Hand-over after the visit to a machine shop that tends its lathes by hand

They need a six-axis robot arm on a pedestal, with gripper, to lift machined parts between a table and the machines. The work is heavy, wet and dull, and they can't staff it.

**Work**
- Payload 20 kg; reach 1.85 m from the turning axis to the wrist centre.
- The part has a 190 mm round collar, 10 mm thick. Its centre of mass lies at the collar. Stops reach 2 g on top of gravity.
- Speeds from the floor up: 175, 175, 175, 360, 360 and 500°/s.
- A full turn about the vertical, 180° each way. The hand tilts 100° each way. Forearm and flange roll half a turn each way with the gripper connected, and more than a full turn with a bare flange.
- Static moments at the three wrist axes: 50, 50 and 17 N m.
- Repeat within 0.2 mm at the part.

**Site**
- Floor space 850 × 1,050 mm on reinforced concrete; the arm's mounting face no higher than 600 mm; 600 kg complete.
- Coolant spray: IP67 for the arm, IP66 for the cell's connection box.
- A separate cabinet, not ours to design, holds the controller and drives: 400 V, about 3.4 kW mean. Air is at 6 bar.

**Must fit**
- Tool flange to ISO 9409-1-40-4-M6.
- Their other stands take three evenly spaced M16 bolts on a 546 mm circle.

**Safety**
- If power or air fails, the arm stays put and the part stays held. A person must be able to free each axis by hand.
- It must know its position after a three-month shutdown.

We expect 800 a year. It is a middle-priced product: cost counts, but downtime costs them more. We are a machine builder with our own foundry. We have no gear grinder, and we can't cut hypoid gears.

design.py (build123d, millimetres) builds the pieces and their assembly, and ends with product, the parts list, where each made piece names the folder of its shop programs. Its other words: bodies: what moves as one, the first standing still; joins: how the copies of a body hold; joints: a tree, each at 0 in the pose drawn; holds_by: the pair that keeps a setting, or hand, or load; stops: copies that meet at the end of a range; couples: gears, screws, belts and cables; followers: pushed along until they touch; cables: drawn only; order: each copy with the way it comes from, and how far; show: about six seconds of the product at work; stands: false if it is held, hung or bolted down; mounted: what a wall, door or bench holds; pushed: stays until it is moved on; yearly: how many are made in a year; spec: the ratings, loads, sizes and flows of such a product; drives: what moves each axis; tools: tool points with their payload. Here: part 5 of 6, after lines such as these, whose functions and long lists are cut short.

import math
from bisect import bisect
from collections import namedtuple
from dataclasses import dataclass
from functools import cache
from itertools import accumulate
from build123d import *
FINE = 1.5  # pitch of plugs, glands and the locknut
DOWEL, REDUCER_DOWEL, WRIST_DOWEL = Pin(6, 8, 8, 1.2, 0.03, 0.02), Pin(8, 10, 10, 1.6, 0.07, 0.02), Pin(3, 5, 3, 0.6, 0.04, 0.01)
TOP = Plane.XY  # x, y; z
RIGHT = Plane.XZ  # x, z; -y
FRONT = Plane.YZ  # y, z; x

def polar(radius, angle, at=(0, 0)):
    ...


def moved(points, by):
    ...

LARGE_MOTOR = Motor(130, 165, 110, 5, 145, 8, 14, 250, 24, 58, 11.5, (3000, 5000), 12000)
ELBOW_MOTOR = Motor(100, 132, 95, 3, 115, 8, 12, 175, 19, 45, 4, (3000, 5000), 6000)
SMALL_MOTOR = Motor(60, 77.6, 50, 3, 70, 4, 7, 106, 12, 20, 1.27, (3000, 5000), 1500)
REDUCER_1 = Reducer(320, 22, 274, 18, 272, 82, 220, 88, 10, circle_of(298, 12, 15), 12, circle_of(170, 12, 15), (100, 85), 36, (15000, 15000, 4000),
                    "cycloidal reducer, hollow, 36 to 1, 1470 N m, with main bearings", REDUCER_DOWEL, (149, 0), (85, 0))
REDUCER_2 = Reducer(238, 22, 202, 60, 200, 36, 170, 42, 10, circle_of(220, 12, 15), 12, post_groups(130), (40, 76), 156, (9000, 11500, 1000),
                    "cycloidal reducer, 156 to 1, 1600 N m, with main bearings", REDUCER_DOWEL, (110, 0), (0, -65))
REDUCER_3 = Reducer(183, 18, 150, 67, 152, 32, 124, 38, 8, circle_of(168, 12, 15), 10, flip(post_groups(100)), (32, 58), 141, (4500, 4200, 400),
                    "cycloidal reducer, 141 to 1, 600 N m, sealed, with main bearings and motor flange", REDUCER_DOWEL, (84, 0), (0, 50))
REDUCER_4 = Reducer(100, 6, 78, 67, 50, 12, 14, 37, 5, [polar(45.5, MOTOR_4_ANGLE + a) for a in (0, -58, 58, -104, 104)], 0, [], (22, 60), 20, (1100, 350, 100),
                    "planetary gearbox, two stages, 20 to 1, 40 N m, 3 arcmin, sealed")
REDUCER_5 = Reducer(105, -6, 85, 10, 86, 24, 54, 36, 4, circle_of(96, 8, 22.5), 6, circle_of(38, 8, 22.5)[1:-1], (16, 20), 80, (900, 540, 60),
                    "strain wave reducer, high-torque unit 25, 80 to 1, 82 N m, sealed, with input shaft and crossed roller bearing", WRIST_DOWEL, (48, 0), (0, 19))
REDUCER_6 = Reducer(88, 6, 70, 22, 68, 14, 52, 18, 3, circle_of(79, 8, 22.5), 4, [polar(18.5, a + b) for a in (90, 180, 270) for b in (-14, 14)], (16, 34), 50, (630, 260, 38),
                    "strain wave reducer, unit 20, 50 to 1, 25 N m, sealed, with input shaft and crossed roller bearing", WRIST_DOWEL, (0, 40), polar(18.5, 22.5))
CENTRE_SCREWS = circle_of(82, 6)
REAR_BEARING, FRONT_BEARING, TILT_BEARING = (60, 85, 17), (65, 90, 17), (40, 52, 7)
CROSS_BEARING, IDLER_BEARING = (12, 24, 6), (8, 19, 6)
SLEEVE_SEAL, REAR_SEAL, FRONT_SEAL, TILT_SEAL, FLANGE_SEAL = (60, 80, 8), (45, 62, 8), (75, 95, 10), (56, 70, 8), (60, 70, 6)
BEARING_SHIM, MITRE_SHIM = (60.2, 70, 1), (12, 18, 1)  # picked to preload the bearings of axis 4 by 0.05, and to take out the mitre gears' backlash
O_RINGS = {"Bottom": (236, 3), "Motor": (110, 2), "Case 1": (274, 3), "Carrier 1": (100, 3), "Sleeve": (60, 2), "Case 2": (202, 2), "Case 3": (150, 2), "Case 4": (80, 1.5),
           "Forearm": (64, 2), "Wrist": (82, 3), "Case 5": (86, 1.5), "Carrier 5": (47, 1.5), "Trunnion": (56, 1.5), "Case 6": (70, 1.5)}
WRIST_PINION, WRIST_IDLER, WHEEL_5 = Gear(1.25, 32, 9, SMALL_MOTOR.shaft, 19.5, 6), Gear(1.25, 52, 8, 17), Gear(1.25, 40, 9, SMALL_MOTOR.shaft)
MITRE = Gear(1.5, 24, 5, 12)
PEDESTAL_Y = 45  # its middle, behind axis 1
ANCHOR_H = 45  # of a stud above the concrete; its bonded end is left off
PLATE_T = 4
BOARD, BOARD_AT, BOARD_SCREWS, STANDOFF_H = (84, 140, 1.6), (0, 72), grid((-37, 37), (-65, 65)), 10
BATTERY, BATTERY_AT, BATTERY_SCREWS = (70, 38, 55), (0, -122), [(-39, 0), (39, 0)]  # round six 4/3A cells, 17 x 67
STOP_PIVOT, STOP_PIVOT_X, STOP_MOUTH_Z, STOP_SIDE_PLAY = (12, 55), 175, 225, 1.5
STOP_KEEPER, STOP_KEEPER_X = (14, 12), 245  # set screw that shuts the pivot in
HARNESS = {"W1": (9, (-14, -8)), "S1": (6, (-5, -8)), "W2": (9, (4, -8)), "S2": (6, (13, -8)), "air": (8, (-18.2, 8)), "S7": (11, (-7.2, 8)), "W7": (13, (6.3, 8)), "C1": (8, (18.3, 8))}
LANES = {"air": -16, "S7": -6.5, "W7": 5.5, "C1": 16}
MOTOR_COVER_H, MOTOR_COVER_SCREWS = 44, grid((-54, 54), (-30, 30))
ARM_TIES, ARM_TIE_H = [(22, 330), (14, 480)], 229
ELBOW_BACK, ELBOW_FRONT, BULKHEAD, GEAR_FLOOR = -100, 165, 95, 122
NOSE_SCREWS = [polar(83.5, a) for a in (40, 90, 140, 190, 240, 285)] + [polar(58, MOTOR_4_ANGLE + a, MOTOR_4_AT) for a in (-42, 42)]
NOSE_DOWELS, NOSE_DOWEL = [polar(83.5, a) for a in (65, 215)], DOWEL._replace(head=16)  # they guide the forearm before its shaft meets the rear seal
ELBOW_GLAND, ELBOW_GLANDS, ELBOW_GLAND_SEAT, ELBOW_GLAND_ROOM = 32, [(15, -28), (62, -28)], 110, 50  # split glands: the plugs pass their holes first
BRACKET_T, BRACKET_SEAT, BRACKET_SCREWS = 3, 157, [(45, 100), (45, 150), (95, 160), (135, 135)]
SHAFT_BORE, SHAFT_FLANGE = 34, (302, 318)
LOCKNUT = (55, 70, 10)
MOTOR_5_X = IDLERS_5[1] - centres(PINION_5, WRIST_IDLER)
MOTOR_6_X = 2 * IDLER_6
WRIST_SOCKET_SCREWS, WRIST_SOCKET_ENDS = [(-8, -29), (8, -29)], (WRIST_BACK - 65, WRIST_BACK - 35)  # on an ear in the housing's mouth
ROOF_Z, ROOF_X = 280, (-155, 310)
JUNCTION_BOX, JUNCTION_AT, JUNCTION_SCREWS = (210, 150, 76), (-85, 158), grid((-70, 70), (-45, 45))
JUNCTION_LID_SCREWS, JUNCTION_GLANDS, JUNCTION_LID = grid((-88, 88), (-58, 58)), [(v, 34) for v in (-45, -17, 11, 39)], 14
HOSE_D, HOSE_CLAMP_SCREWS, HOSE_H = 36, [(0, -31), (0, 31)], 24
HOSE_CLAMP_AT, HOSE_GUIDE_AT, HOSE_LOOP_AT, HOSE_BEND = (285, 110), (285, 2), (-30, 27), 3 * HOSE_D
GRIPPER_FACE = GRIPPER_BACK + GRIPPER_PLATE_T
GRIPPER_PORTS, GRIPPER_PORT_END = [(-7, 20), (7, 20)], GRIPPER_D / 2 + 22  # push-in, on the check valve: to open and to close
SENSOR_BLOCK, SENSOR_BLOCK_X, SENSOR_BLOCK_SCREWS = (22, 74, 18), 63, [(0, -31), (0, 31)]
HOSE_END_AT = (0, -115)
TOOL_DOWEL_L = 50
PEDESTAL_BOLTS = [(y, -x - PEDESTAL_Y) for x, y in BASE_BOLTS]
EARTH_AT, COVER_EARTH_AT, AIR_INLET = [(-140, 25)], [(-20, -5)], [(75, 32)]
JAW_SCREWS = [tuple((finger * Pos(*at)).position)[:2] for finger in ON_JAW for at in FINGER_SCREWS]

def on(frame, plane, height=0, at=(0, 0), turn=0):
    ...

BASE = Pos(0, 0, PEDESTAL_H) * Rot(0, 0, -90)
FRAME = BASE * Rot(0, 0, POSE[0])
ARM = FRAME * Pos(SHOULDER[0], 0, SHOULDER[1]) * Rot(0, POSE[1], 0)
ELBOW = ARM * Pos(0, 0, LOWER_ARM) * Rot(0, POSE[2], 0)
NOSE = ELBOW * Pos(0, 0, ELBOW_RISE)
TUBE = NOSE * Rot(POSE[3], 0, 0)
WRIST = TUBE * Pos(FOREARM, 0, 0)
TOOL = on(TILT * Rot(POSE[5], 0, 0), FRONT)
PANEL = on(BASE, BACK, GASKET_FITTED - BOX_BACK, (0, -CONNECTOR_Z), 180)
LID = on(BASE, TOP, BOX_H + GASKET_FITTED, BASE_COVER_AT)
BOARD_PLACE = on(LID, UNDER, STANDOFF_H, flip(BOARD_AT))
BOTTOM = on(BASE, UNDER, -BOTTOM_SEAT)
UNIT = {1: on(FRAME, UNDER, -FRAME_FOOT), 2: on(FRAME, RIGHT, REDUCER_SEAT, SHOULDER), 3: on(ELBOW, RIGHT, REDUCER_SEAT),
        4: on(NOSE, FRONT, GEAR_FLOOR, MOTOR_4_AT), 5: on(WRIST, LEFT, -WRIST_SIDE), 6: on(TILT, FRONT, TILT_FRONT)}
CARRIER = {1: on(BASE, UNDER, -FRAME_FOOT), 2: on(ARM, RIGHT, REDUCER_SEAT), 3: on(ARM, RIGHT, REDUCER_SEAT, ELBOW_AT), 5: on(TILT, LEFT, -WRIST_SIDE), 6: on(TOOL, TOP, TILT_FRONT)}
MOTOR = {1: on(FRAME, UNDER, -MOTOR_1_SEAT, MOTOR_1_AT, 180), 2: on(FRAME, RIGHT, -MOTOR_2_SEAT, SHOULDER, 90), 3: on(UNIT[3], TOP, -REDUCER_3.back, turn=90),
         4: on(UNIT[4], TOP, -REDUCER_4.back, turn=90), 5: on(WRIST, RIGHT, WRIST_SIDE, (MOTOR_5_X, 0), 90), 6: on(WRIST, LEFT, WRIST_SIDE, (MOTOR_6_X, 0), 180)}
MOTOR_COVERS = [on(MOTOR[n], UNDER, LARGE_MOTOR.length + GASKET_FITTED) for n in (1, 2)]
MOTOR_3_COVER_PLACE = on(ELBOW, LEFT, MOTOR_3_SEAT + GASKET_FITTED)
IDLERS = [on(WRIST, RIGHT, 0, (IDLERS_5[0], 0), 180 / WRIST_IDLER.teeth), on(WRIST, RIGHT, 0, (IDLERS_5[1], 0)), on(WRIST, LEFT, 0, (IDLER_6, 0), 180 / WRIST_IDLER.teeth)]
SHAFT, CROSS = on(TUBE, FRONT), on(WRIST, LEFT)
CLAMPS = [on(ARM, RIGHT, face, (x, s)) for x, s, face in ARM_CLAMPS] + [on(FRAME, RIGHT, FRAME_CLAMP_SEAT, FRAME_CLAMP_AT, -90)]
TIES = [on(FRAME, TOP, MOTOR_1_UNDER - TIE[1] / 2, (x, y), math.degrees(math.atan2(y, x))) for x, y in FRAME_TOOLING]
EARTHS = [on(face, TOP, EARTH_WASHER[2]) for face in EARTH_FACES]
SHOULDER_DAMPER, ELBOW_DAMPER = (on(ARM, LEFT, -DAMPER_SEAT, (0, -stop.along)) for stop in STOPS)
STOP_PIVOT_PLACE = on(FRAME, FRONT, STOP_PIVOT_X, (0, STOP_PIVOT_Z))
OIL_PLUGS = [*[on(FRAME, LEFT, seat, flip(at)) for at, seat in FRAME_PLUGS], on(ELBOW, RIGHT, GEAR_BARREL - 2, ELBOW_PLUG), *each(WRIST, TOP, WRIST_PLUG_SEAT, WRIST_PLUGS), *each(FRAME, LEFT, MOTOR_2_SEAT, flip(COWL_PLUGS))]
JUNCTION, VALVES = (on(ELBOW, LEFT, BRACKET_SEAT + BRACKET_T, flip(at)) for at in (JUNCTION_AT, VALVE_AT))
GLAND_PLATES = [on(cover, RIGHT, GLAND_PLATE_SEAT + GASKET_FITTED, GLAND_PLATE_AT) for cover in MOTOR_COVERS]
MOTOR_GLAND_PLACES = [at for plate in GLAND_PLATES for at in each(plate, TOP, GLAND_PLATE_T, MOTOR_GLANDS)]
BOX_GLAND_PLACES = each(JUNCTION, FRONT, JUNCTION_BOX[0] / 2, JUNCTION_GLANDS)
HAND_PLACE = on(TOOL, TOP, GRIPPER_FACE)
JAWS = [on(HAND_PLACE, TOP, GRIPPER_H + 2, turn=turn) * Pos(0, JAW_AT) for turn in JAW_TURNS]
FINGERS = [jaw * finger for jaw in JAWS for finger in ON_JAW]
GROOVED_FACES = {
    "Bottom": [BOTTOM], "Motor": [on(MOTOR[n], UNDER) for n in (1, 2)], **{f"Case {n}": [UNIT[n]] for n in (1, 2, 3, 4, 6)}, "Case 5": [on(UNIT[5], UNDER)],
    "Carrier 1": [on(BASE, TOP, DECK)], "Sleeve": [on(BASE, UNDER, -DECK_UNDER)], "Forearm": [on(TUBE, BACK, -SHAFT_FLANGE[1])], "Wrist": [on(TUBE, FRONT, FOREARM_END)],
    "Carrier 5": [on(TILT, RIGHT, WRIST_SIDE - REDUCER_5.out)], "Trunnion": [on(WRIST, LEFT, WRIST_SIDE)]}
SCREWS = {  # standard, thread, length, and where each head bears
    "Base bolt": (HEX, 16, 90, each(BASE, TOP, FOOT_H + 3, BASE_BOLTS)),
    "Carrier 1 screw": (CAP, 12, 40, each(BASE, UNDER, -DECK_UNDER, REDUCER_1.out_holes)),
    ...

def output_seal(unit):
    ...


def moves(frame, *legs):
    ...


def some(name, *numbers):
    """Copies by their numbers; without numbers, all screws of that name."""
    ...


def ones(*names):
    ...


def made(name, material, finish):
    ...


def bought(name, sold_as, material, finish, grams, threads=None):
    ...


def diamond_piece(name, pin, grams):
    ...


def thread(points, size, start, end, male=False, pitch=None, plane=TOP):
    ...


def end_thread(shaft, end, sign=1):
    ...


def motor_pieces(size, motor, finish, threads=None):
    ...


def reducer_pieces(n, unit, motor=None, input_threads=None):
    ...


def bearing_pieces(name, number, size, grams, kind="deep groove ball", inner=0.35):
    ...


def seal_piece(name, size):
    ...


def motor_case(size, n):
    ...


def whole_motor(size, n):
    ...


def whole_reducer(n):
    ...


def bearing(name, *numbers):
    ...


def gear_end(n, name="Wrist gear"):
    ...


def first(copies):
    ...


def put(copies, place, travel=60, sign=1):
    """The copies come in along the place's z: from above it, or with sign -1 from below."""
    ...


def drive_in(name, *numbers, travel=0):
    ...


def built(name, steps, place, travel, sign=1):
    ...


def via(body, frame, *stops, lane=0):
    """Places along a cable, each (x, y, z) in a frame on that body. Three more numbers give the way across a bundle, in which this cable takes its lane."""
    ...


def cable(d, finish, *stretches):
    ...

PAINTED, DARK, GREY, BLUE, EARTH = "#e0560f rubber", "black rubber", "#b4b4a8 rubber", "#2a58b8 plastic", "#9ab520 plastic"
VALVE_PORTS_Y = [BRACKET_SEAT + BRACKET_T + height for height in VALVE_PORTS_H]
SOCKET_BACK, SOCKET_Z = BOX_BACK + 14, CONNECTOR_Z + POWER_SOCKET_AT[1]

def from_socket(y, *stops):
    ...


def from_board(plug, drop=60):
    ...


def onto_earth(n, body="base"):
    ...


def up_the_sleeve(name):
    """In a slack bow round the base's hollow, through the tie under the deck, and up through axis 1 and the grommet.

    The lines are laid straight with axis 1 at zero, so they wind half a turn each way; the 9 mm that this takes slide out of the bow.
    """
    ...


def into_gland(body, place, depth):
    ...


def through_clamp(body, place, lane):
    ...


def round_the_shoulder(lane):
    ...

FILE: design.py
def up_the_arm(name):
    """Out of the frame's window, round its back through the ties, round the shoulder, along the arm and into the loop at the elbow."""
    lane = LANES[name]
    return (up_the_sleeve(name)
            + via("frame", FRAME, (0, 20, 339), (-3, 48, 350), (-8, 80, 346), (-16, 122, 329), (-36, 160, 298, 5, 1, -2), (-76, 168, 256, 3, 1, -5), (-128, 142, 228, -1, 1, -4), (-168, 100, 217, -8, 5, -3), lane=lane)
            + [stop for tie in TIES for stop in via("frame", tie, (0, -6, 0), (0, 6, 0), lane=lane)]
            + via("frame", FRAME, (-168, -100, 217, -8, -5, -3), (-120, -143, 229, -1, -1, -4), (-40, -173, 238, 0, 0, -1), lane=lane) + through_clamp("frame", CLAMPS[2], lane)
            + round_the_shoulder(lane) + via("lower arm", ARM, (52, -226, 88, 5, 0, 3), lane=lane)
            + through_clamp("lower arm", CLAMPS[0], lane) + via("lower arm", ARM, *[(x, -ARM_TIE_H, s) for x, s in ARM_TIES], (-4, -226, 640), lane=lane) + through_clamp("lower arm", CLAMPS[1], lane)
            + via("lower arm", ARM, (42, -224, 826, 1, 0, -1), (110, -230, 854, 0, 0, -1), (194, -218, 826, -2, 0, -3), (236, -146, 760, -3, -1, -1), lane=lane))


def harness(name, finish, *stretches):
    return cable(HARNESS[name][0], finish, *stretches)


def into_elbow(gland, y):
    return (via("elbow", ELBOW, (262, gland[0] - 50, 5), (205, gland[0] - 6, -23), (150, *gland), (ELBOW_GLAND_SEAT + 10, *gland), (ELBOW_GLAND_SEAT - 6, *gland))
            + via("elbow", ELBOW, (75, gland[0], -13), (60, (gland[0] + y) / 2, 24), (45, y, 60), (8, y, 76), (-30, y, 77), (ELBOW_BACK, y, 76)))


def down_the_forearm(y, z):
    """To the wrist's socket, with a spare turn that lets the wrist be drawn off far enough to unplug it."""
    turn = [(352 + 18 * k, *polar(r, 60 * k, (y, z))) for k, r in enumerate((5, 15, 25, 29, 29, 25, 15, 5))]
    return (via("elbow", NOSE, (ELBOW_BACK, y, z), (BULKHEAD - 20, y, z)) + via("forearm", TUBE, (SHAFT_FLANGE[1] + 5, y, z), (SHAFT_FLANGE[1] + 18, y, z), *turn)
            + via("forearm", WRIST, (WRIST_SOCKET_ENDS[0] - 8, y, z), (WRIST_SOCKET_ENDS[0], y, z)))


def over_the_roof(lane):
    x, y = HOSE_START
    return via("elbow", ELBOW, (356, 146, 228, 0, 1, 0), (x + 52, y + 14, 280, 0, 1, 0), (x + 20, y + 1, HOSE_Z - 2, 0, 1, 0), (x, y, HOSE_Z, 0, 1, 0), lane=lane)


def out_of_box(n):
    return into_gland("elbow", BOX_GLAND_PLACES[n], JUNCTION_BOX[0] / 2 - 15)[::-1]


HOSE_Z, HOSE_END = ROOF_Z + BRACKET_T + HOSE_H, on(TOOL, TOP, GRIPPER_FACE + HOSE_H, HOSE_END_AT)
HOSE_START = (HOSE_CLAMP_AT[0] + 13, HOSE_CLAMP_AT[1])
HOSE_ON_ROOF = [HOSE_START, *moved([(-20, 0)], HOSE_CLAMP_AT), *[polar(HOSE_BEND, a, HOSE_LOOP_AT) for a in range(90, 271, 30)], *moved([(-20, 0), (20, 0)], HOSE_GUIDE_AT)]
WRIST_LEADS = [(6, 4, -4), (5, 4, 4), (6, -4, -4), (5, -4, 4)]  # W5, S5, W6, S6: diameter and place in the hollow shaft
TO_MOTOR_1 = [(-10, 8, 349), (-12, 45, 365), (-14, 80, 373), (-24, 106, 408, 3, 0, 1), (-64, 130, 472, 3, 0, 2), (-118, 151, 536, 2, -1, 1), (-148, 135, 565)]
TO_MOTOR_2 = [(9, 8, 349), (9, 45, 364), (10, 85, 366), (8, 132, 373), (-5, 192, 396, 2, 0, 1), (-13, 253, 432, 1, 0, 2), (9, 290, 444, 0, 0, 1)]
TO_MOTOR_3 = [(x, y, z, 0, 1, 2) for x, y, z in ((ELBOW_BACK, 44, 62), (-90, 45, 62), (-72, 68, 52))] + [(x, y, z, 0, 0, 1) for x, y, z in ((-74, 105, 16), (-75, 140, 2), (-56, 163, 0), (-48, 164, 0))]
TO_MOTOR_4 = [(x, y, z, 0, 0, 1) for x, y, z in ((ELBOW_BACK, 26, 98), (-70, 26, 96), (-50, 33, 92), (-42, 52, 88), (-42, 58, 88))]
TO_MOTOR_6 = [(x, y, z, 0, 1, 0) for x, y, z in ((WRIST_SOCKET_ENDS[1], -6, 5), (-255, -6, 6), (-232, -7, 19), (-212, -10, 31), (-188, -20, 37), (-160, -32, 35), (-132, -35, 25), (MOTOR_6_X - 14, -35, 24))]
CABLES = [
    harness("W1", PAINTED, from_socket(75, (-268, 66, 62), (-246, 10, 40), (-246, -50, 40), (-228, -102, 42)), up_the_sleeve("W1"), via("frame", FRAME, *TO_MOTOR_1, lane=-5), into_gland("frame", MOTOR_GLAND_PLACES[1], 60)),
    harness("S1", PAINTED, from_board("axis 1"), via("base", BASE, (-260, 12, 78), (-257, -50, 54), (-235, -109, 46)), up_the_sleeve("S1"), via("frame", FRAME, *TO_MOTOR_1, lane=5), into_gland("frame", MOTOR_GLAND_PLACES[0], 60)),
    harness("W2", PAINTED, from_socket(55, (-282, 42, 62), (-268, 0, 42), (-266, -54, 40), (-242, -115, 42)), up_the_sleeve("W2"), via("frame", FRAME, *TO_MOTOR_2, lane=-5), into_gland("frame", MOTOR_GLAND_PLACES[2], 60)),
    harness("S2", PAINTED, from_board("axis 2"), via("base", BASE, (-268, 34, 78), (-276, -54, 52), (-249, -121, 46)), up_the_sleeve("S2"), via("frame", FRAME, *TO_MOTOR_2, lane=5), into_gland("frame", MOTOR_GLAND_PLACES[3], 60)),
    harness("W7", DARK, from_socket(95, (-252, 124, 58)), up_the_arm("W7"), into_elbow(ELBOW_GLANDS[0], 24)),
    harness("S7", PAINTED, from_board("axes 3 to 6"), via("base", BASE, (-240, 116, 70)), up_the_arm("S7"), into_elbow(ELBOW_GLANDS[1], 40)),
    *[cable(d, DARK, via("elbow", ELBOW, *stops, lane=lane)) for stops in (TO_MOTOR_3, TO_MOTOR_4) for d, lane in ((6, -3.5), (5, 3.5))],  # W3, S3, W4, S4
    *[cable(d, DARK, down_the_forearm(y, z)) for d, y, z in WRIST_LEADS],
    *[cable(d, DARK, via("forearm", WRIST, (WRIST_SOCKET_ENDS[1], 16, z), (-258, 16, z), (-218, 31, z), (MOTOR_5_X - 28, 31, z))) for d, z in ((6, -8), (5, -1))],  # plugged to motor 5 through the wrist's mouth
    *[cable(d, DARK, via("forearm", WRIST, *TO_MOTOR_6, lane=lane)) for d, lane in ((6, -3.2), (5, 3.2))],  # motor 6's own leads, which go in ahead of it
    cable(6, GREY, via("base", BASE, (SOCKET_BACK, -40, SOCKET_Z), (-325, -40, SOCKET_Z), (-304, -10, 108)), from_board("link", 25)[::-1]),  # L1
    cable(3, DARK, via("base", LID, (0, BATTERY_AT[1] + BATTERY[1] / 2, -48), (0, -80, -50), (0, -10, -53)), from_board("battery", 18)[::-1]),  # L2
    cable(6, GREY, via("base", BASE, (SOCKET_BACK, 38, SOCKET_Z), (-322, 38, SOCKET_Z), (-285, 0, 110)), via("base", LID, (0, -40, -41), (0, -40, -22))),  # L3
    cable(3, EARTH, via("base", PANEL, (-106, -8, -14), (-106, -8, -20), (-96, 6, -32), (-98, 22, -14)), onto_earth(0)),  # PE
    cable(3, EARTH, via("base", PANEL, (-106, -22, -14), (-106, -22, -24), (-70, 10, -80)), via("base", EARTHS[1], (40, -22, 30), (42, -4, 9)), onto_earth(1)),  # PE
    cable(3, EARTH, via("base", PANEL, (-106, -29, -14), (-106, -29, -24)), via("base", BASE, (-290, 96, 28), (-235, 20, 20), (-170, 0, 32), (-120, 0, 39)), onto_earth(2)),  # PE
    cable(3, EARTH, onto_earth(3, "frame")[::-1], round_the_shoulder(23), onto_earth(4, "lower arm")),  # PE across axis 2
    harness("C1", DARK, from_socket(-105, (-292, -90, 80), (-290, -40, 48), (-298, 20, 38), (-294, 80, 42), (-256, 142, 38)), up_the_arm("C1"), via("elbow", ELBOW, (285, -30, -8), (285, 110, -28), (268, 195, 30), (200, 203, 112), (110, 193, 120)), out_of_box(3)[::-1]),
    harness("air", PAINTED, via("base", PANEL, (*AIR_INLET[0], -6), (*AIR_INLET[0], -28)), via("base", BASE, (-260, -58, 104), (-228, 10, 62), (-222, 84, 44)), up_the_arm("air"),
            via("elbow", ELBOW, (262, -25, 22), (262, 80, -30), (256, 148, -28), (222, VALVE_PORTS_Y[1], -20), (190, VALVE_PORTS_Y[1], -20))),  # 6 bar, to the valves' supply plate
    cable(8, GREY, out_of_box(2), via("elbow", ELBOW, (110, 201, 146), (180, 215, 134), (218, 215, 100), (190, 210, 68), (176, 209, 67))),  # C2
    *[cable(7, GREY, out_of_box(n), via("elbow", ELBOW, (130, 185, 164 - 8 * n), (230, 179, 142 - 8 * n), (312, 173 + lane, 168)), over_the_roof(lane)) for n, lane in ((0, 3.5), (1, 11))],  # C3, C4
    *[cable(6, BLUE, via("elbow", ELBOW, (190, y, 37), (215, y, 37), (310, 172 + lane, 80), (350, 163 + lane, 155)), over_the_roof(lane)) for y, lane in zip(VALVE_PORTS_Y, (-10, -3.5))],  # air to open and to close, from one valve
    cable(HOSE_D, DARK, via("elbow", ELBOW, *[(*at, HOSE_Z) for at in HOSE_ON_ROOF], (465, -28, 245), (540, -90, 88), (620, -62, -58)),
          via("flange", HOSE_END, (0, -22, 0), (0, 13, 0))),  # dress hose, with C3, C4 and both air lines inside; while it is fitted, the cell keeps axes 4 and 6 to half a turn
    *[cable(6, BLUE, via("flange", HOSE_END, (x / 2, 13, 0)), via("flange", HAND_PLACE, (x, -GRIPPER_PORT_END - 10, z), (x, -GRIPPER_PORT_END, z))) for x, z in GRIPPER_PORTS],
    *[cable(4, GREY, via("flange", HOSE_END, (side * 3, 13, -5.5), (side * 8, 21, -10)),
            via("flange", HAND_PLACE, (side * 38, -74, 10), *[(side * (SENSOR_BLOCK_X + 5), -SENSOR_BLOCK[1] / 2 - ahead, 11) for ahead in (8, -3)])) for side in (-1, 1)],
]

ORANGE, BLACK = "#e0560f paint", "black paint"
IRON, CAST_ALUMINIUM, STEEL, GEAR_STEEL, SHAFT_STEEL = "ductile iron", "aluminium A356", "mild steel S235", "case-hardening steel 16MnCr5", "alloy steel 42CrMo4"
GRIPPER_NAME = "pneumatic three-jaw centric gripper, cylinder bore 70, 6 bar, 750 N and stroke 10 a jaw, with closing spring of 250 N a jaw and double pilot check valve"  # it keeps its grip without air or power
BOX_NAME = "junction box 210 x 150 x 76, IP66, with terminal row, 24 V"
PIECES = {
    **made("Floor plate", STEEL, BLACK), **made("Post", STEEL, BLACK), **made("Top plate", STEEL, BLACK), **made("Guide sleeve", "steel C45", "blackened steel"),
    **made("Base", IRON, ORANGE), **made("Frame", IRON, ORANGE), **made("Lower arm", IRON, ORANGE), **made("Tilt body", IRON, ORANGE),
    **made("Elbow housing", CAST_ALUMINIUM, ORANGE), **made("Nose", CAST_ALUMINIUM, ORANGE), **made("Forearm", CAST_ALUMINIUM, ORANGE), **made("Wrist housing", CAST_ALUMINIUM, ORANGE),
    **made("Motor cover", CAST_ALUMINIUM, ORANGE), **made("Right wrist cover", CAST_ALUMINIUM, ORANGE), **made("Left wrist cover", CAST_ALUMINIUM, ORANGE), **made("Elbow cover", "ABS V0", "#e0560f plastic"),
    **made("Bottom cover", STEEL, "zinc steel"), **made("Connector plate", STEEL, "zinc steel"), **made("Base cover", STEEL, ORANGE), **made("Dress bracket", STEEL, BLACK),
    **{k: v for name in ("Gland", "Connector", "Base", "Motor", "Right wrist", "Left wrist") for k, v in made(f"{name} gasket", "rubber NBR", "black rubber").items()},
    **{k: v for name in ("Axis 1 wheel", "Axis 1 pinion", "Axis 4 wheel", "Axis 4 pinion", "Axis 5 wheel", "Wrist pinion", "Wrist idler") for k, v in made(name, GEAR_STEEL, "bright steel").items()},
    **made("Cable sleeve", "steel C45", "blackened steel"), **made("Measuring board", "FR4", "green plastic"), **made("Damper", "rubber NBR", PAINTED), **made("Cable clamp", STEEL, ORANGE),
    **made("Stop block", "steel C45", ORANGE), **made("Clamp liner", "rubber NBR", PAINTED), **made("Harness grommet", "rubber NBR", DARK), **made("Elbow gasket", "foam", DARK),
    **made("Shoulder damper", "rubber NBR", PAINTED), **made("Shoulder stop block", "steel C45", ORANGE), **made("Stop pin", SHAFT_STEEL, "zinc steel"),
    **{k: v for name in ("Pinion 1", "Pinion 4", "Wrist gear") for k, v in made(f"{name} washer", SHAFT_STEEL, "bright steel").items()},
    **made("Hollow shaft", SHAFT_STEEL, ORANGE), **made("Shaft spacer", "steel C45", "bright steel"), **made("Motor 5 plate", STEEL, "bright steel"), **made("Motor 6 plate", STEEL, "bright steel"),
    **made("Idler pin", SHAFT_STEEL, "bright steel"), **made("Trunnion", "steel C45", "blackened steel"), **made("Cross shaft", SHAFT_STEEL, "bright steel"), **made("Cross spacer", "steel C45", "bright steel"),
    **made("Seal cap", "steel C45", ORANGE), **made("Tool flange", SHAFT_STEEL, "blackened steel"), **made("Tool adapter", "aluminium 6061-T6", "aluminium"), **made("Gripper plate", "aluminium 6061-T6", "aluminium"), **made("Finger", "aluminium 6061-T6", "aluminium"),
    **made("Motor 3 cover", CAST_ALUMINIUM, ORANGE), **made("Motor 3 gasket", "rubber NBR", DARK), **made("Gland plate", STEEL, ORANGE), **made("Axis 5 pinion", GEAR_STEEL, "bright steel"),
    **motor_pieces("Large", LARGE_MOTOR, ORANGE, thread(MOTOR_COVER_SCREWS, 5, -LARGE_MOTOR.length, 14 - LARGE_MOTOR.length)), **motor_pieces("Elbow", ELBOW_MOTOR, BLACK), **motor_pieces("Small", SMALL_MOTOR, BLACK),
    **reducer_pieces(1, REDUCER_1, input_threads=thread(CENTRE_SCREWS, 8, -REDUCER_1.shaft[1], 18 - REDUCER_1.shaft[1])), **reducer_pieces(2, REDUCER_2), **reducer_pieces(3, REDUCER_3, ELBOW_MOTOR),
    **reducer_pieces(4, REDUCER_4, SMALL_MOTOR), **reducer_pieces(5, REDUCER_5, input_threads=end_thread(WHEEL_5.bore, -REDUCER_5.shaft[1], -1)), **reducer_pieces(6, REDUCER_6, input_threads=end_thread(MITRE.bore, -REDUCER_6.shaft[1], -1)),
    **bearing_pieces("Rear", 32912, REAR_BEARING, 290, "taper roller", 0.63), **bearing_pieces("Front", 32913, FRONT_BEARING, 320, "taper roller", 0.63), **bearing_pieces("Tilt", 61808, TILT_BEARING, 32),
    **bearing_pieces("Cross", "61901 C3", CROSS_BEARING, 11), **bearing_pieces("Idler", "698 C3", IDLER_BEARING, 7),
    **seal_piece("Axis 1 seal", output_seal(REDUCER_1)), **seal_piece("Axis 2 seal", output_seal(REDUCER_2)), **seal_piece("Axis 3 seal", output_seal(REDUCER_3)),
    **seal_piece("Axis 4 seal", FRONT_SEAL), **seal_piece("Axis 5 seal", TILT_SEAL), **seal_piece("Axis 6 seal", FLANGE_SEAL), **seal_piece("Rear seal", REAR_SEAL), **seal_piece("Sleeve seal", SLEEVE_SEAL),
    **{f"{name} O-ring": {"bought": f"ORING {bore}x{cord}", "material": "rubber NBR"} for name, (bore, cord) in O_RINGS.items()},
    **bought("Bearing shim", "bearing shim {} x {} x {}".format(*BEARING_SHIM), "steel", "bright steel", 6), **bought("Mitre shim", "shim ring {} x {} x {}, steel, DIN 988".format(*MITRE_SHIM), "steel", "bright steel", 1),
    **bought("Cable tie", "cable tie 4.6 wide, with barbed push mount for a 6.6 hole", "PA6", "#e0560f plastic", 2), **bought("Earth terminal", "crimp ring terminal M4, bare, 1.5-2.5 mm2", "copper, tinned", "tin", 0.7),
    **bought("Gland nut", "brass gland locknut M16 x 1.5", "brass", "nickel", 4, thread([(0, 0)], 16, 0, 3, pitch=FINE)),
    **bought("Mitre gear", "mitre gear, module 1.5, 24 teeth, bore 12 with keyway, hardened", "steel", "blackened steel", 45),
    **bought("Locknut", "slotted round locknut M55 x 1.5, self-locking", "steel", "blackened steel", 110, thread([(0, 0)], LOCKNUT[0], 0, LOCKNUT[2], pitch=FINE)),
    **bought("Shaft key", "parallel key DIN 6885 A 10 x 8 x 20", "steel", "bright steel", 11), **bought("Cross key", "parallel key DIN 6885 A 4 x 4 x 8", "steel", "bright steel", 1),
    **{k: v for name in ("Oil", "Nose") for k, v in bought(f"{name} plug", "screw plug M12x1.5 with captive sealing ring, hexagon socket 6", "steel", ORANGE, 14, thread([(0, 0)], 12, 0, -10, True, FINE)).items()},
    **bought("Earth washer", "serrated lock washer DIN 6798 A 4.3", "spring steel", "zinc steel", 0.2), **bought("Stop pivot", "hardened pull dowel ISO 8735, {} x {}".format(*STOP_PIVOT), "steel", "bright steel", 50),
    **bought("Sleeve bush", "push-in edge protection bush for a 52 hole", "PA6", "black plastic", 5), **bought("Hose guide", "sliding guide for 36 mm corrugated hose, smooth bore", "PA6", "black plastic", 40),
    **bought("Wrist socket", "keyed socket and plug on a foot, 24 poles, 500 V 10 A", "PA6-GF30 V0", "black plastic", 60),
    **bought("Motor gland", "brass cable gland M16 x 1.5", "brass", ORANGE, 25, thread([(0, 0)], 16, 0, -6, True, FINE)),
    **bought("Elbow gland", "split cable gland M32 x 1.5 with slit insert, for cables with plugs, IP67", "PC", "grey plastic", 30, thread([(0, 0)], ELBOW_GLAND, 0, -6, True, FINE)),
    **bought("Box gland", "cable gland M16 x 1.5, polyamide", "PA6", "light grey plastic", 7, thread([(0, 0)], 16, 0, -6, True, FINE)),
    **bought("Air fitting", "bulkhead push-in union M16 x 1.5 with sealing ring, 8 mm tube, 10 bar", "brass", "nickel", 40, thread([(0, 0)], 16, 0, -16, True, FINE)),
    **bought("Standoff", "hexagon standoff M3 x 10, male and female", "brass", "nickel", 2, thread([(0, 0)], 3, 0, -PLATE_T, True) + thread([(0, 0)], 3, STANDOFF_H, 3)),
    **bought("Power socket", "rectangular panel connector, 32 poles in clip-in modules, 500 V 25 A, IP67, with flange gasket", "aluminium", "grey paint", 260), **bought("Signal socket", "circular flange connector, 12 poles in a clip-in insert, 60 V 5 A, IP67, with flange gasket", "zinc", "nickel", 60),
    **bought("Battery", "backup battery pack 7.2 V 4 Ah, NiMH, with fuse and mounting ears", "ABS", "black plastic", 350),
    **bought("Brake release unit", "brake release unit, six sealed push buttons sunk in a guard, 24 V 2 A, with flange gasket", "PA6", "light grey plastic", 150),
    **bought("Harness block", "harness connector block, keyed plugs, 48 poles, 500 V 16 A", "PA6-GF30 V0", "black plastic", 180),
    **bought("Junction box", BOX_NAME, "PC", "#c4cbc6 plastic", 650, thread(JUNCTION_LID_SCREWS, 5, JUNCTION_BOX[2] - JUNCTION_LID, JUNCTION_BOX[2] - JUNCTION_LID - 14)
             + thread(JUNCTION_GLANDS, 16, JUNCTION_BOX[0] / 2, JUNCTION_BOX[0] / 2 - 3, pitch=FINE, plane=FRONT)),
    **bought("Junction lid", BOX_NAME, "PC", "#c4cbc6 plastic", 150), **bought("Valve block", "valve terminal, supply plate with silencer and three bistable 5/2 solenoid valves, 24 V 1 W", "aluminium", "#b9bbae plastic", 900),
    **bought("Hose clamp", "conduit clamp for 36 mm corrugated hose, with retaining rib", "PA6", "black plastic", 45), **bought("Sensor block", "sensor distributor, four M8 ports with plugs, 24 V", "PA6", "#c9c860 plastic", 80),
    **bought("Gripper body", GRIPPER_NAME, "aluminium", "aluminium", 1800), **bought("Gripper jaw", GRIPPER_NAME, "steel", "bright steel", 175, thread(JAW_SCREWS, 5, 0, -10)),
    "Washer": {"bought": "ISO7089 M16"}, "Nut": {"bought": "ISO4032 M16"}, "Floor anchor": {"bought": f"ROD M16x{ANCHOR_H}"},
    **{name: {"bought": f"ISO2338 {pin.d}x{pin.shank + pin.head}"} for name, pin in (("Dowel", DOWEL), ("Nose dowel", NOSE_DOWEL))},
    **diamond_piece("Reducer dowel", REDUCER_DOWEL, 6), **diamond_piece("Wrist dowel", WRIST_DOWEL, 0.4), **diamond_piece("Nose diamond pin", NOSE_DOWEL, 3.7), **diamond_piece("Diamond pin", DOWEL, 2.7),
    "Tool dowel": {"bought": f"ISO2338 6x{TOOL_DOWEL_L}"}, "Idler washer": {"bought": "ISO7089 M5"}, "Clinch nut": {"bought": "CLINCH M5"}, "Stop keeper": {"bought": "ISO4026 M{}x{}".format(*STOP_KEEPER), "finish": ORANGE},
    **{name: {"bought": f"{standard} M{size}x{length}"} for name, (standard, size, length, _) in SCREWS.items()},
}
PIECES["Base bolt"]["finish"] = "blackened steel"
for painted in ("Motor 1", "Motor 2", "Cover 1", "Cover 2", "Cover 3", "Gland plate", "Carrier 2", "Carrier 3", "Nose", "Wrist", "Right cover", "Left cover", "Clamp", "Damper", "Shoulder damper"):
    PIECES[f"{painted} screw"]["finish"] = ORANGE


def earthing(n):
    return [f"Earth {part}-{n}" for part in ("washer", "terminal", "screw")]


JAW_NAMES = {n: f"jaw {n}" for n in range(1, len(JAWS) + 1)}
NOSE_PLUGS = some("Nose plug", 1, 2, 3, 4, 5)
SIDE_CLINCH, ROOF_CLINCH = some("Clinch nut", *range(1, 9)), some("Clinch nut", 9, 10, 11, 12)
BODIES = {
    "base": ["Floor plate-1", "Base-1"],
    "frame": ones("Frame", "Reducer 1 case", "Axis 1 seal", "Case 1 screw", "Case 1 O-ring", "Sleeve seal", "Harness grommet", "Reducer 2 case", "Axis 2 seal", "Case 2 screw", "Case 2 O-ring",
                  "Motor 1 screw", "Motor 2 screw", "Cover 1 screw", "Cover 2 screw") + motor_case("Large", 1) + motor_case("Large", 2) + some("Motor O-ring", 1, 2) + some("Motor cover", 1, 2) + some("Motor gasket", 1, 2)
    + some("Motor gland", 1, 2, 3, 4) + some("Oil plug", 1, 2, 6, 7, 8) + some("Cable tie", 1, 2) + some("Cable clamp", 3) + some("Clamp liner", 3) + some("Clamp screw", 5, 6)
    + ones("Stop pivot", "Stop keeper", "Gland plate screw") + some("Gland plate", 1, 2) + some("Gland gasket", 1, 2) + some("Reducer dowel", 1, 3) + earthing(4),
    "stop pin": ["Stop pin-1"],
    "lower arm": ones("Lower arm", "Reducer 2 output", "Reducer 3 output", "Carrier 2 screw", "Carrier 3 screw", "Damper", "Stop block", "Damper screw", "Shoulder damper", "Shoulder stop block", "Shoulder damper screw")
    + some("Cable clamp", 1, 2) + some("Clamp liner", 1, 2) + some("Clamp screw", 1, 2, 3, 4) + some("Cable tie", 5, 6) + some("Reducer dowel", 4, 6) + earthing(5),
    "elbow": ones("Elbow housing", "Elbow cover", "Elbow gasket", "Elbow cover screw", "Harness block", "Harness block screw", "Reducer 3 case", "Axis 3 seal", "Case 3 screw", "Case 3 O-ring", "Motor 3 screw",
                  "Reducer 4 case", "Case 4 screw", "Case 4 O-ring", "Motor 4 screw", "Nose", "Nose screw", "Rear bearing outer ring", "Front bearing outer ring", "Rear seal", "Axis 4 seal",
                  "Dress bracket", "Bracket screw", "Junction box", "Junction lid", "Junction box screw", "Junction lid screw", "Valve block", "Valve screw") + motor_case("Elbow", 1) + motor_case("Small", 1)
    + some("Elbow gland", 1, 2) + some("Box gland", 1, 2, 3, 4) + some("Gland nut", 2, 3, 4, 5) + some("Oil plug", 3) + ones("Nose dowel", "Nose diamond pin", "Hose clamp", "Hose guide") + some("Hose clamp screw", 1, 2, 3, 4)
    + ones("Motor 3 cover", "Motor 3 gasket", "Cover 3 screw") + some("Reducer dowel", 5) + NOSE_PLUGS + SIDE_CLINCH + ROOF_CLINCH,
    "forearm": ones("Forearm", "Forearm screw", "Forearm O-ring", "Hollow shaft", "Shaft spacer", "Bearing shim", "Shaft key", "Axis 4 wheel", "Locknut", "Rear bearing inner ring", "Front bearing inner ring", "Wrist housing", "Wrist screw", "Wrist O-ring",
                    "Motor 5 plate", "Motor 6 plate", "Plate 5 screw", "Plate 6 screw", "Motor 5 screw", "Motor 6 screw", "Idler screw", "Reducer 5 case", "Case 5 screw", "Case 5 O-ring", "Trunnion", "Trunnion screw", "Trunnion O-ring",
                    "Tilt bearing inner ring", "Right wrist cover", "Right wrist gasket", "Right cover screw", "Left wrist cover", "Left wrist gasket", "Left cover screw") + motor_case("Small", 2) + motor_case("Small", 3)
    + some("Idler pin", 1, 2, 3) + some("Idler washer", 1, 2, 3) + some("Idler bearing inner ring", 1, 2, 3) + some("Cross bearing outer ring", 1, 2) + ones("Dowel") + some("Diamond pin", 1, 2) + some("Oil plug", 4, 5, 9, 10)
    + ones("Wrist dowel", "Wrist socket", "Wrist socket screw"),
    "tilt": ones("Tilt body", "Reducer 5 output", "Carrier 5 O-ring", "Tilt screw", "Tilt bearing outer ring", "Reducer 6 case", "Case 6 screw", "Case 6 O-ring", "Seal cap", "Axis 5 seal", "Axis 6 seal") + some("Wrist dowel", 2, 3),
    "flange": ones("Tool flange", "Reducer 6 output", "Tool flange screw", "Tool adapter", "Tool dowel", "Gripper plate", "Gripper plate screw", "Gripper body", "Gripper screw", "Sensor block screw")
    + some("Sensor block", 1, 2) + some("Hose clamp", 2) + some("Hose clamp screw", 5, 6) + some("Wrist dowel", 4),
    **{jaw: some("Gripper jaw", n) + some("Finger", 2 * n - 1, 2 * n) + some("Finger screw", *range(4 * n - 3, 4 * n + 1)) for n, jaw in JAW_NAMES.items()},
    "wheel 1": ones("Axis 1 wheel", "Reducer 1 input", "Wheel 1 screw"),
    "rotor 1": ones("Large motor rotor", "Axis 1 pinion", "Pinion 1 washer", "Pinion 1 screw"),
    "rotor 2": ["Large motor rotor-2", "Reducer 2 input-1", "Input 2 screw-1"],
    "rotor 3": ["Elbow motor rotor-1", "Reducer 3 input-1"],
    "pinion 4": ones("Reducer 4 output", "Axis 4 pinion", "Pinion 4 washer", "Pinion 4 screw"),
    "rotor 4": ["Small motor rotor-1", "Reducer 4 input-1"],
    "wheel 5": ["Reducer 5 input-1", "Axis 5 wheel-1"] + gear_end(4),

    **{f"idler {n}": [f"Wrist idler-{n}", f"Idler bearing outer ring-{n}"] for n in (1, 2, 3)},
    "rotor 5": ["Small motor rotor-2", "Axis 5 pinion-1"] + gear_end(1),
    "mitre 6": ["Reducer 6 input-1", "Mitre gear-2"] + gear_end(6),
    "cross shaft": ones("Cross shaft", "Mitre gear", "Mitre shim", "Cross spacer") + some("Wrist pinion", 2) + some("Cross key", 1, 2) + some("Cross bearing inner ring", 1, 2) + gear_end(3) + gear_end(5),
    "rotor 6": ["Small motor rotor-3", "Wrist pinion-1"] + gear_end(2),
}

# In the wrist, one ring of each bearing slides: the outer of the tilt and cross bearings, the inner of the idlers'. So nothing is pressed through the balls.
# Seals and the other rings have their catalogues' fits and stop on shoulders; those rings also get retaining compound
PRESSED = [("Axis 1 seal-1", "Reducer 1 case-1"), ("Axis 2 seal-1", "Reducer 2 case-1"), ("Axis 3 seal-1", "Reducer 3 case-1"), ("Axis 4 seal-1", "Nose-1"), ("Axis 6 seal-1", "Seal cap-1"),
           ("Sleeve seal-1", "Frame-1"), ("Rear seal-1", "Elbow housing-1"), ("Harness grommet-1", "Frame-1"), ("Cable tie-1", "Frame-1"), ("Cable tie-2", "Frame-1"),
           ("Cable tie-3", "Base-1"), ("Cable tie-4", "Base-1"), ("Cable tie-5", "Lower arm-1"), ("Cable tie-6", "Lower arm-1"), ("Sleeve bush-1", "Cable sleeve-1"),
           *[(f"{end} bearing {ring} ring-1", seat) for end in ("Rear", "Front") for ring, seat in (("outer", "Nose-1"), ("inner", "Hollow shaft-1"))],
           ("Axis 5 seal-1", "Tilt body-1"), ("Tilt bearing inner ring-1", "Trunnion-1"),
           *[(ring, "Cross shaft-1") for ring in some("Cross bearing inner ring", 1, 2)], *[(f"Idler bearing outer ring-{n}", f"Wrist idler-{n}") for n in (1, 2, 3)],
           ("Nose dowel-1", "Nose-1"), ("Nose diamond pin-1", "Nose-1"), *[(dowel, "Forearm-1") for dowel in ones("Dowel") + some("Diamond pin", 1, 2)],
           *[(f"Reducer dowel-{n}", f"{seat}-1") for n, seat in enumerate(("Frame", "Base", "Frame", "Lower arm", "Elbow housing", "Lower arm"), 1)],
           *[(f"Wrist dowel-{n}", f"{seat}-1") for n, seat in enumerate(("Wrist housing", "Tilt body", "Tilt body", "Tool flange"), 1)],
           *[(nut, "Dress bracket-1") for nut in SIDE_CLINCH + ROOF_CLINCH]]


def sealed_reducer(n):
    """Reducer 2's input gear comes loose, and goes in on its motor."""
    return [first([part for part in whole_reducer(n) if part != "Reducer 2 input-1"]), put([f"Axis {n} seal-1"], UNIT[n], 30)]


def carrier_dowel(n):
    return put(some("Reducer dowel", 2 * n), CARRIER[n], 140, -1)


def ready_seat(n):
    return [put(some("Reducer dowel", 2 * n - 1), UNIT[n]), lay_ring(f"Case {n}")]


def earthed(n):
    return [put([copy], EARTHS[n - 1], 50) for copy in earthing(n)]


def damper_steps(name, core, place):
    """The rubber is vulcanised on in its mould"""
    return [*built(name.lower(), [first(ones(core)), put(ones(name), place, 40)], place, 60), drive_in(f"{name} screw")]


def covered(n):
    cover, plate, pair = MOTOR_COVERS[n - 1], GLAND_PLATES[n - 1], (2 * n - 1, 2 * n)
    return [put(some("Motor gasket", n), cover), put(some("Motor cover", n), cover), drive_in(f"Cover {n} screw"), put(some("Gland gasket", n), plate, 15),
            *built(f"gland plate {n}", [first(some("Gland plate", n)), put(some("Motor gland", *pair), plate, 15)], plate, 15), drive_in("Gland plate screw", *pair)]


def idler_steps(n):
    return [*built(f"idler {n}", [first(some("Wrist idler", n)), put(bearing("Idler", n), IDLERS[n - 1], 20), put(some("Idler pin", n), IDLERS[n - 1], 20, -1)], IDLERS[n - 1], 30),
            put(some("Idler washer", n), IDLERS[n - 1], 10), drive_in("Idler screw", n)]


def lay_ring(name, n=1):
    return put(some(f"{name} O-ring", n), GROOVED_FACES[name][n - 1])


def clamp_gear(n, name="Wrist gear"):
    return [put([copy], SCREWS[f"{name} screw"][3][n - 1], 30) for copy in gear_end(n, name)]


FROM_RIGHT = on(WRIST, RIGHT)
WRIST_STEPS = [
    first(["Wrist housing-1"]), put(some("Wrist dowel", 1), FROM_RIGHT), lay_ring("Case 5"), lay_ring("Trunnion"),
    *built("tilt body", [first(["Tilt body-1"]), put(some("Wrist dowel", 2), FROM_RIGHT), put(["Axis 5 seal-1"], CROSS, 20), put(some("Wrist dowel", 3), TOOL), lay_ring("Carrier 5"), lay_ring("Case 6")], SHAFT, 130),
    put(whole_reducer(5), FROM_RIGHT), drive_in("Case 5 screw"), drive_in("Tilt screw"), put(["Axis 5 wheel-1"], FROM_RIGHT), *clamp_gear(4),
    *built("trunnion", [first(["Trunnion-1"]), put(bearing("Tilt"), CROSS, 20, -1), put(bearing("Cross", 1), CROSS, 20, -1), put(["Cross shaft-1"], CROSS, 60, -1), put(["Cross spacer-1"], CROSS), put(bearing("Cross", 2), CROSS, 30),
                        put(["Mitre shim-1"], CROSS, 30, -1), put(some("Cross key", 1, 2), on(CROSS, FRONT), 10), put(["Mitre gear-1"], CROSS, 30, -1), *clamp_gear(5), put(["Wrist pinion-2"], CROSS), *clamp_gear(3)], CROSS, 70),
    drive_in("Trunnion screw"),
    *built("drive 6", [first(whole_reducer(6)), put(["Mitre gear-2"], TOOL, 30, -1), *clamp_gear(6)], TOOL, 70),
    *built("seal cap", [first(["Seal cap-1"]), put(["Axis 6 seal-1"], TOOL, 20)], TOOL, 30), drive_in("Case 6 screw"),
    *built("tool flange", [first(["Tool flange-1"]), put(some("Wrist dowel", 4), TOOL, 30, -1)], TOOL, 60), drive_in("Tool flange screw"),
    *built("motor 6", [first(["Motor 6 plate-1"]), put(whole_motor("Small", 3), FROM_RIGHT), drive_in("Motor 6 screw"), put(["Wrist pinion-1"], CROSS), *clamp_gear(2)], CROSS, 130),
    drive_in("Plate 6 screw"), *idler_steps(3),
    *built("motor 5", [first(["Motor 5 plate-1"]), put(whole_motor("Small", 2), CROSS), drive_in("Motor 5 screw"), put(["Axis 5 pinion-1"], FROM_RIGHT), *clamp_gear(1)], FROM_RIGHT, 130),
    drive_in("Plate 5 screw"), *idler_steps(1), *idler_steps(2), put(["Wrist socket-1"], SHAFT, 40, -1), drive_in("Wrist socket screw"),
    put(["Right wrist gasket-1"], FROM_RIGHT), put(["Right wrist cover-1"], FROM_RIGHT), drive_in("Right cover screw"),
    put(["Left wrist gasket-1"], CROSS), put(["Left wrist cover-1"], CROSS), drive_in("Left cover screw"), put(some("Oil plug", 9, 10), CROSS, 30), put(some("Oil plug", 4, 5), WRIST, 30)]
ORDER = [  # the cables are drawn in before the grommet, the clamps and each cover, and the oil goes in before its plugs
    first(["Floor plate-1"]), put(some("Post", 1, 2, 3, 4), BASE), put(["Top plate-1"], BASE), *[put(some(name, 1, 2, 3, 4), BASE) for name in ("Floor anchor", "Washer", "Nut")], put(some("Guide sleeve", 1, 2), BASE),
    *built("turret", [
        first(["Frame-1"]), put(["Sleeve seal-1"], UNIT[1], 130), put(some("Cable tie", 1, 2), UNIT[1], 80), put(["Stop pin-1"], UNIT[1], 120), put(["Stop pivot-1"], STOP_PIVOT_PLACE, 130), put(["Stop keeper-1"], STOP_PIVOT_PLACE, 70), *ready_seat(1),
        *built("reducer 1", [*sealed_reducer(1), put(["Axis 1 wheel-1"], FRAME), drive_in("Wheel 1 screw")], UNIT[1], 130), drive_in("Case 1 screw"),
        *built("base", [first(["Base-1"]), carrier_dowel(1), put(["Carrier 1 O-ring-1"], BASE, 140)], UNIT[1], 160), drive_in("Carrier 1 screw"), lay_ring("Sleeve"), put(["Cable sleeve-1"], UNIT[1], 310), drive_in("Sleeve screw"),
        put(["Sleeve bush-1"], UNIT[1]), *earthed(3), put(some("Cable tie", 3, 4), UNIT[1]),
        lay_ring("Bottom"), put(["Bottom cover-1"], BOTTOM), drive_in("Bottom cover screw")], BASE, 100),
    put(some("Washer", 5, 6, 7), BASE), drive_in("Base bolt"),
    *[{"put": some(name, n), "path": [[0, 0, -60], [1.5 * x, 1.5 * (y + PEDESTAL_Y) * (y < 0), 0]]} for name, start in (("Washer", 8), ("Nut", 5)) for n, (x, y) in enumerate(PEDESTAL_BOLTS, start)],
    {"put": ["Harness grommet-1"], "path": moves(FRAME, (0, 0, 40), (-11, 0, 0), (0, 220, 0))}, put(["Connector gasket-1"], PANEL),
    *built("connector plate", [first(["Connector plate-1"]), put(["Power socket-1", "Air fitting-1"] + some("Signal socket", 1, 2), PANEL), drive_in("Socket screw"),
                               put(["Gland nut-1"], EARTHS[0]), *earthed(1)], PANEL, 60), drive_in("Connector plate screw"),
    put(["Base gasket-1"], LID, 20),
    {"group": "electronics", "steps": [first(["Base cover-1"]), *earthed(2), put(some("Standoff", 1, 2, 3, 4), BOARD_PLACE), put(["Measuring board-1"], BOARD_PLACE), drive_in("Board screw"),
                                       put(["Battery-1"], BOARD_PLACE), drive_in("Battery screw"), put(["Brake release unit-1"], LID), drive_in("Brake unit screw")]},
    {"put": ["@electronics"], "path": moves(LID, (0, 0, 40), (-6, 0, 20))}, drive_in("Base cover screw", travel=38),
    lay_ring("Motor", 1), *built("motor 1", [first(whole_motor("Large", 1)), put(["Axis 1 pinion-1"], MOTOR[1]), *clamp_gear(1, "Pinion 1")], MOTOR[1], 90, -1), drive_in("Motor 1 screw"), *covered(1),
    *ready_seat(2), *built("reducer 2", sealed_reducer(2), UNIT[2], 140), drive_in("Case 2 screw"), lay_ring("Motor", 2),
    *built("motor 2", [first(whole_motor("Large", 2)), put(["Reducer 2 input-1"], MOTOR[2]), drive_in("Input 2 screw")], MOTOR[2], 130, -1), drive_in("Motor 2 screw"), *covered(2),
    put(some("Oil plug", 1, 2, 6, 7, 8), OIL_PLUGS[0], 80),
    *built("lower arm", [first(["Lower arm-1"]), carrier_dowel(2), carrier_dowel(3), *damper_steps("Shoulder damper", "Shoulder stop block", SHOULDER_DAMPER), *damper_steps("Damper", "Stop block", ELBOW_DAMPER)], UNIT[2], 80),
    drive_in("Carrier 2 screw"), *earthed(4), *earthed(5),
    *built("elbow", [
        first(["Elbow housing-1"]), put(["Rear seal-1"], SHAFT, 90), *ready_seat(3), lay_ring("Case 4"), *built("reducer 3", sealed_reducer(3), UNIT[3], 120), drive_in("Case 3 screw"),
        *built("gearbox 4", [first(whole_reducer(4)), put(["Axis 4 pinion-1"], SHAFT), *clamp_gear(1, "Pinion 4")], SHAFT, 130), drive_in("Case 4 screw", 1),  # finger-tight until the mesh is set
        put(some("Elbow gland", 1, 2), SHAFT), put(some("Oil plug", 3), OIL_PLUGS[2], 30)], UNIT[3], 80, -1), drive_in("Carrier 3 screw"),
    put(whole_motor("Elbow", 1), MOTOR[3], 260, -1), drive_in("Motor 3 screw", travel=220), *[put(ones(name), MOTOR_3_COVER_PLACE) for name in ("Motor 3 gasket", "Motor 3 cover")], drive_in("Cover 3 screw"),
    *built("forearm", [
        first(["Forearm-1"]), put(ones("Dowel", "Diamond pin"), SHAFT), lay_ring("Wrist"), *built("wrist", WRIST_STEPS, SHAFT, 80), drive_in("Wrist screw"),
        put(some("Diamond pin", 2), SHAFT, 30, -1), lay_ring("Forearm"), put(["Hollow shaft-1"], SHAFT, 30, -1), drive_in("Forearm screw"),
        *built("nose", [first(["Nose-1"]), put(ones("Nose dowel", "Nose diamond pin"), SHAFT, 30, -1), put(bearing("Front"), SHAFT), put(["Axis 4 seal-1"], SHAFT)], SHAFT, 220, -1),
        put(["Shaft spacer-1"], SHAFT, 190, -1), put(["Bearing shim-1"], SHAFT, 100, -1), put(bearing("Rear"), SHAFT, 100, -1),
        put(["Shaft key-1"], on(SHAFT, FRONT), 20), put(["Axis 4 wheel-1"], SHAFT, 80, -1), put(["Locknut-1"], SHAFT, 60, -1)], SHAFT, 100),
    *[drive_in("Nose screw", n + 1, travel=80) for n in range(len(NOSE_SCREWS))],
    drive_in("Case 4 screw", 2, 3, 4, 5, travel=100), put(NOSE_PLUGS, SHAFT), put(whole_motor("Small", 1), SHAFT, 190, -1), drive_in("Motor 4 screw", travel=170),
    put(some("Cable tie", 5, 6), CLAMPS[0]), put(some("Clamp liner", 1, 2, 3), CLAMPS[0]), put(some("Cable clamp", 1, 2, 3), CLAMPS[0]), drive_in("Clamp screw"),
    put(["Harness block-1"], SHAFT, 40, -1), drive_in("Harness block screw"), put(["Elbow gasket-1"], SHAFT, 60, -1), put(["Elbow cover-1"], SHAFT, 60, -1), drive_in("Elbow cover screw"),
    *built("dress bracket", [first(["Dress bracket-1"]), put(SIDE_CLINCH, JUNCTION, 20, -1), put(ROOF_CLINCH, ELBOW, 20, -1)], JUNCTION, 320), drive_in("Bracket screw"),
    put(["Junction box-1"], JUNCTION), drive_in("Junction box screw"), put(some("Box gland", 1, 2, 3, 4), SHAFT, 12), {"put": some("Gland nut", 2, 3, 4, 5), "path": moves(JUNCTION, (-4, 0, 0), (0, 0, 60))},
    put(["Junction lid-1"], JUNCTION), drive_in("Junction lid screw"), put(["Valve block-1"], JUNCTION), drive_in("Valve screw"), put(ones("Hose clamp", "Hose guide"), ELBOW), drive_in("Hose clamp screw", 1, 2, 3, 4),
    put(["Tool dowel-1"], TOOL), put(["Tool adapter-1"], TOOL), put(["Gripper plate-1"], TOOL), drive_in("Gripper plate screw"), put(some("Sensor block", 1, 2), TOOL), drive_in("Sensor block screw"),
    put(["Gripper body-1"] + some("Gripper jaw", *JAW_NAMES), TOOL), drive_in("Gripper screw"), put(some("Finger", *range(1, len(FINGERS) + 1)), TOOL), drive_in("Finger screw"), put(some("Hose clamp", 2), TOOL), drive_in("Hose clamp screw", 5, 6),
]

product = {
    "name": "Six-axis industrial robot, 1.85 m reach, on its pedestal",
    "yearly": 800,
    "pieces": PIECES,
    "bodies": BODIES,
    "joins": [[post, plate, "weld"] for post in some("Post", 1, 2, 3, 4) for plate in ("Floor plate-1", "Top plate-1")]  # MAG fillet welds
    + [[a, b, "press"] for a, b in PRESSED] + [["Damper-1", "Stop block-1", "overmould"], ["Shoulder damper-1", "Shoulder stop block-1", "overmould"]],
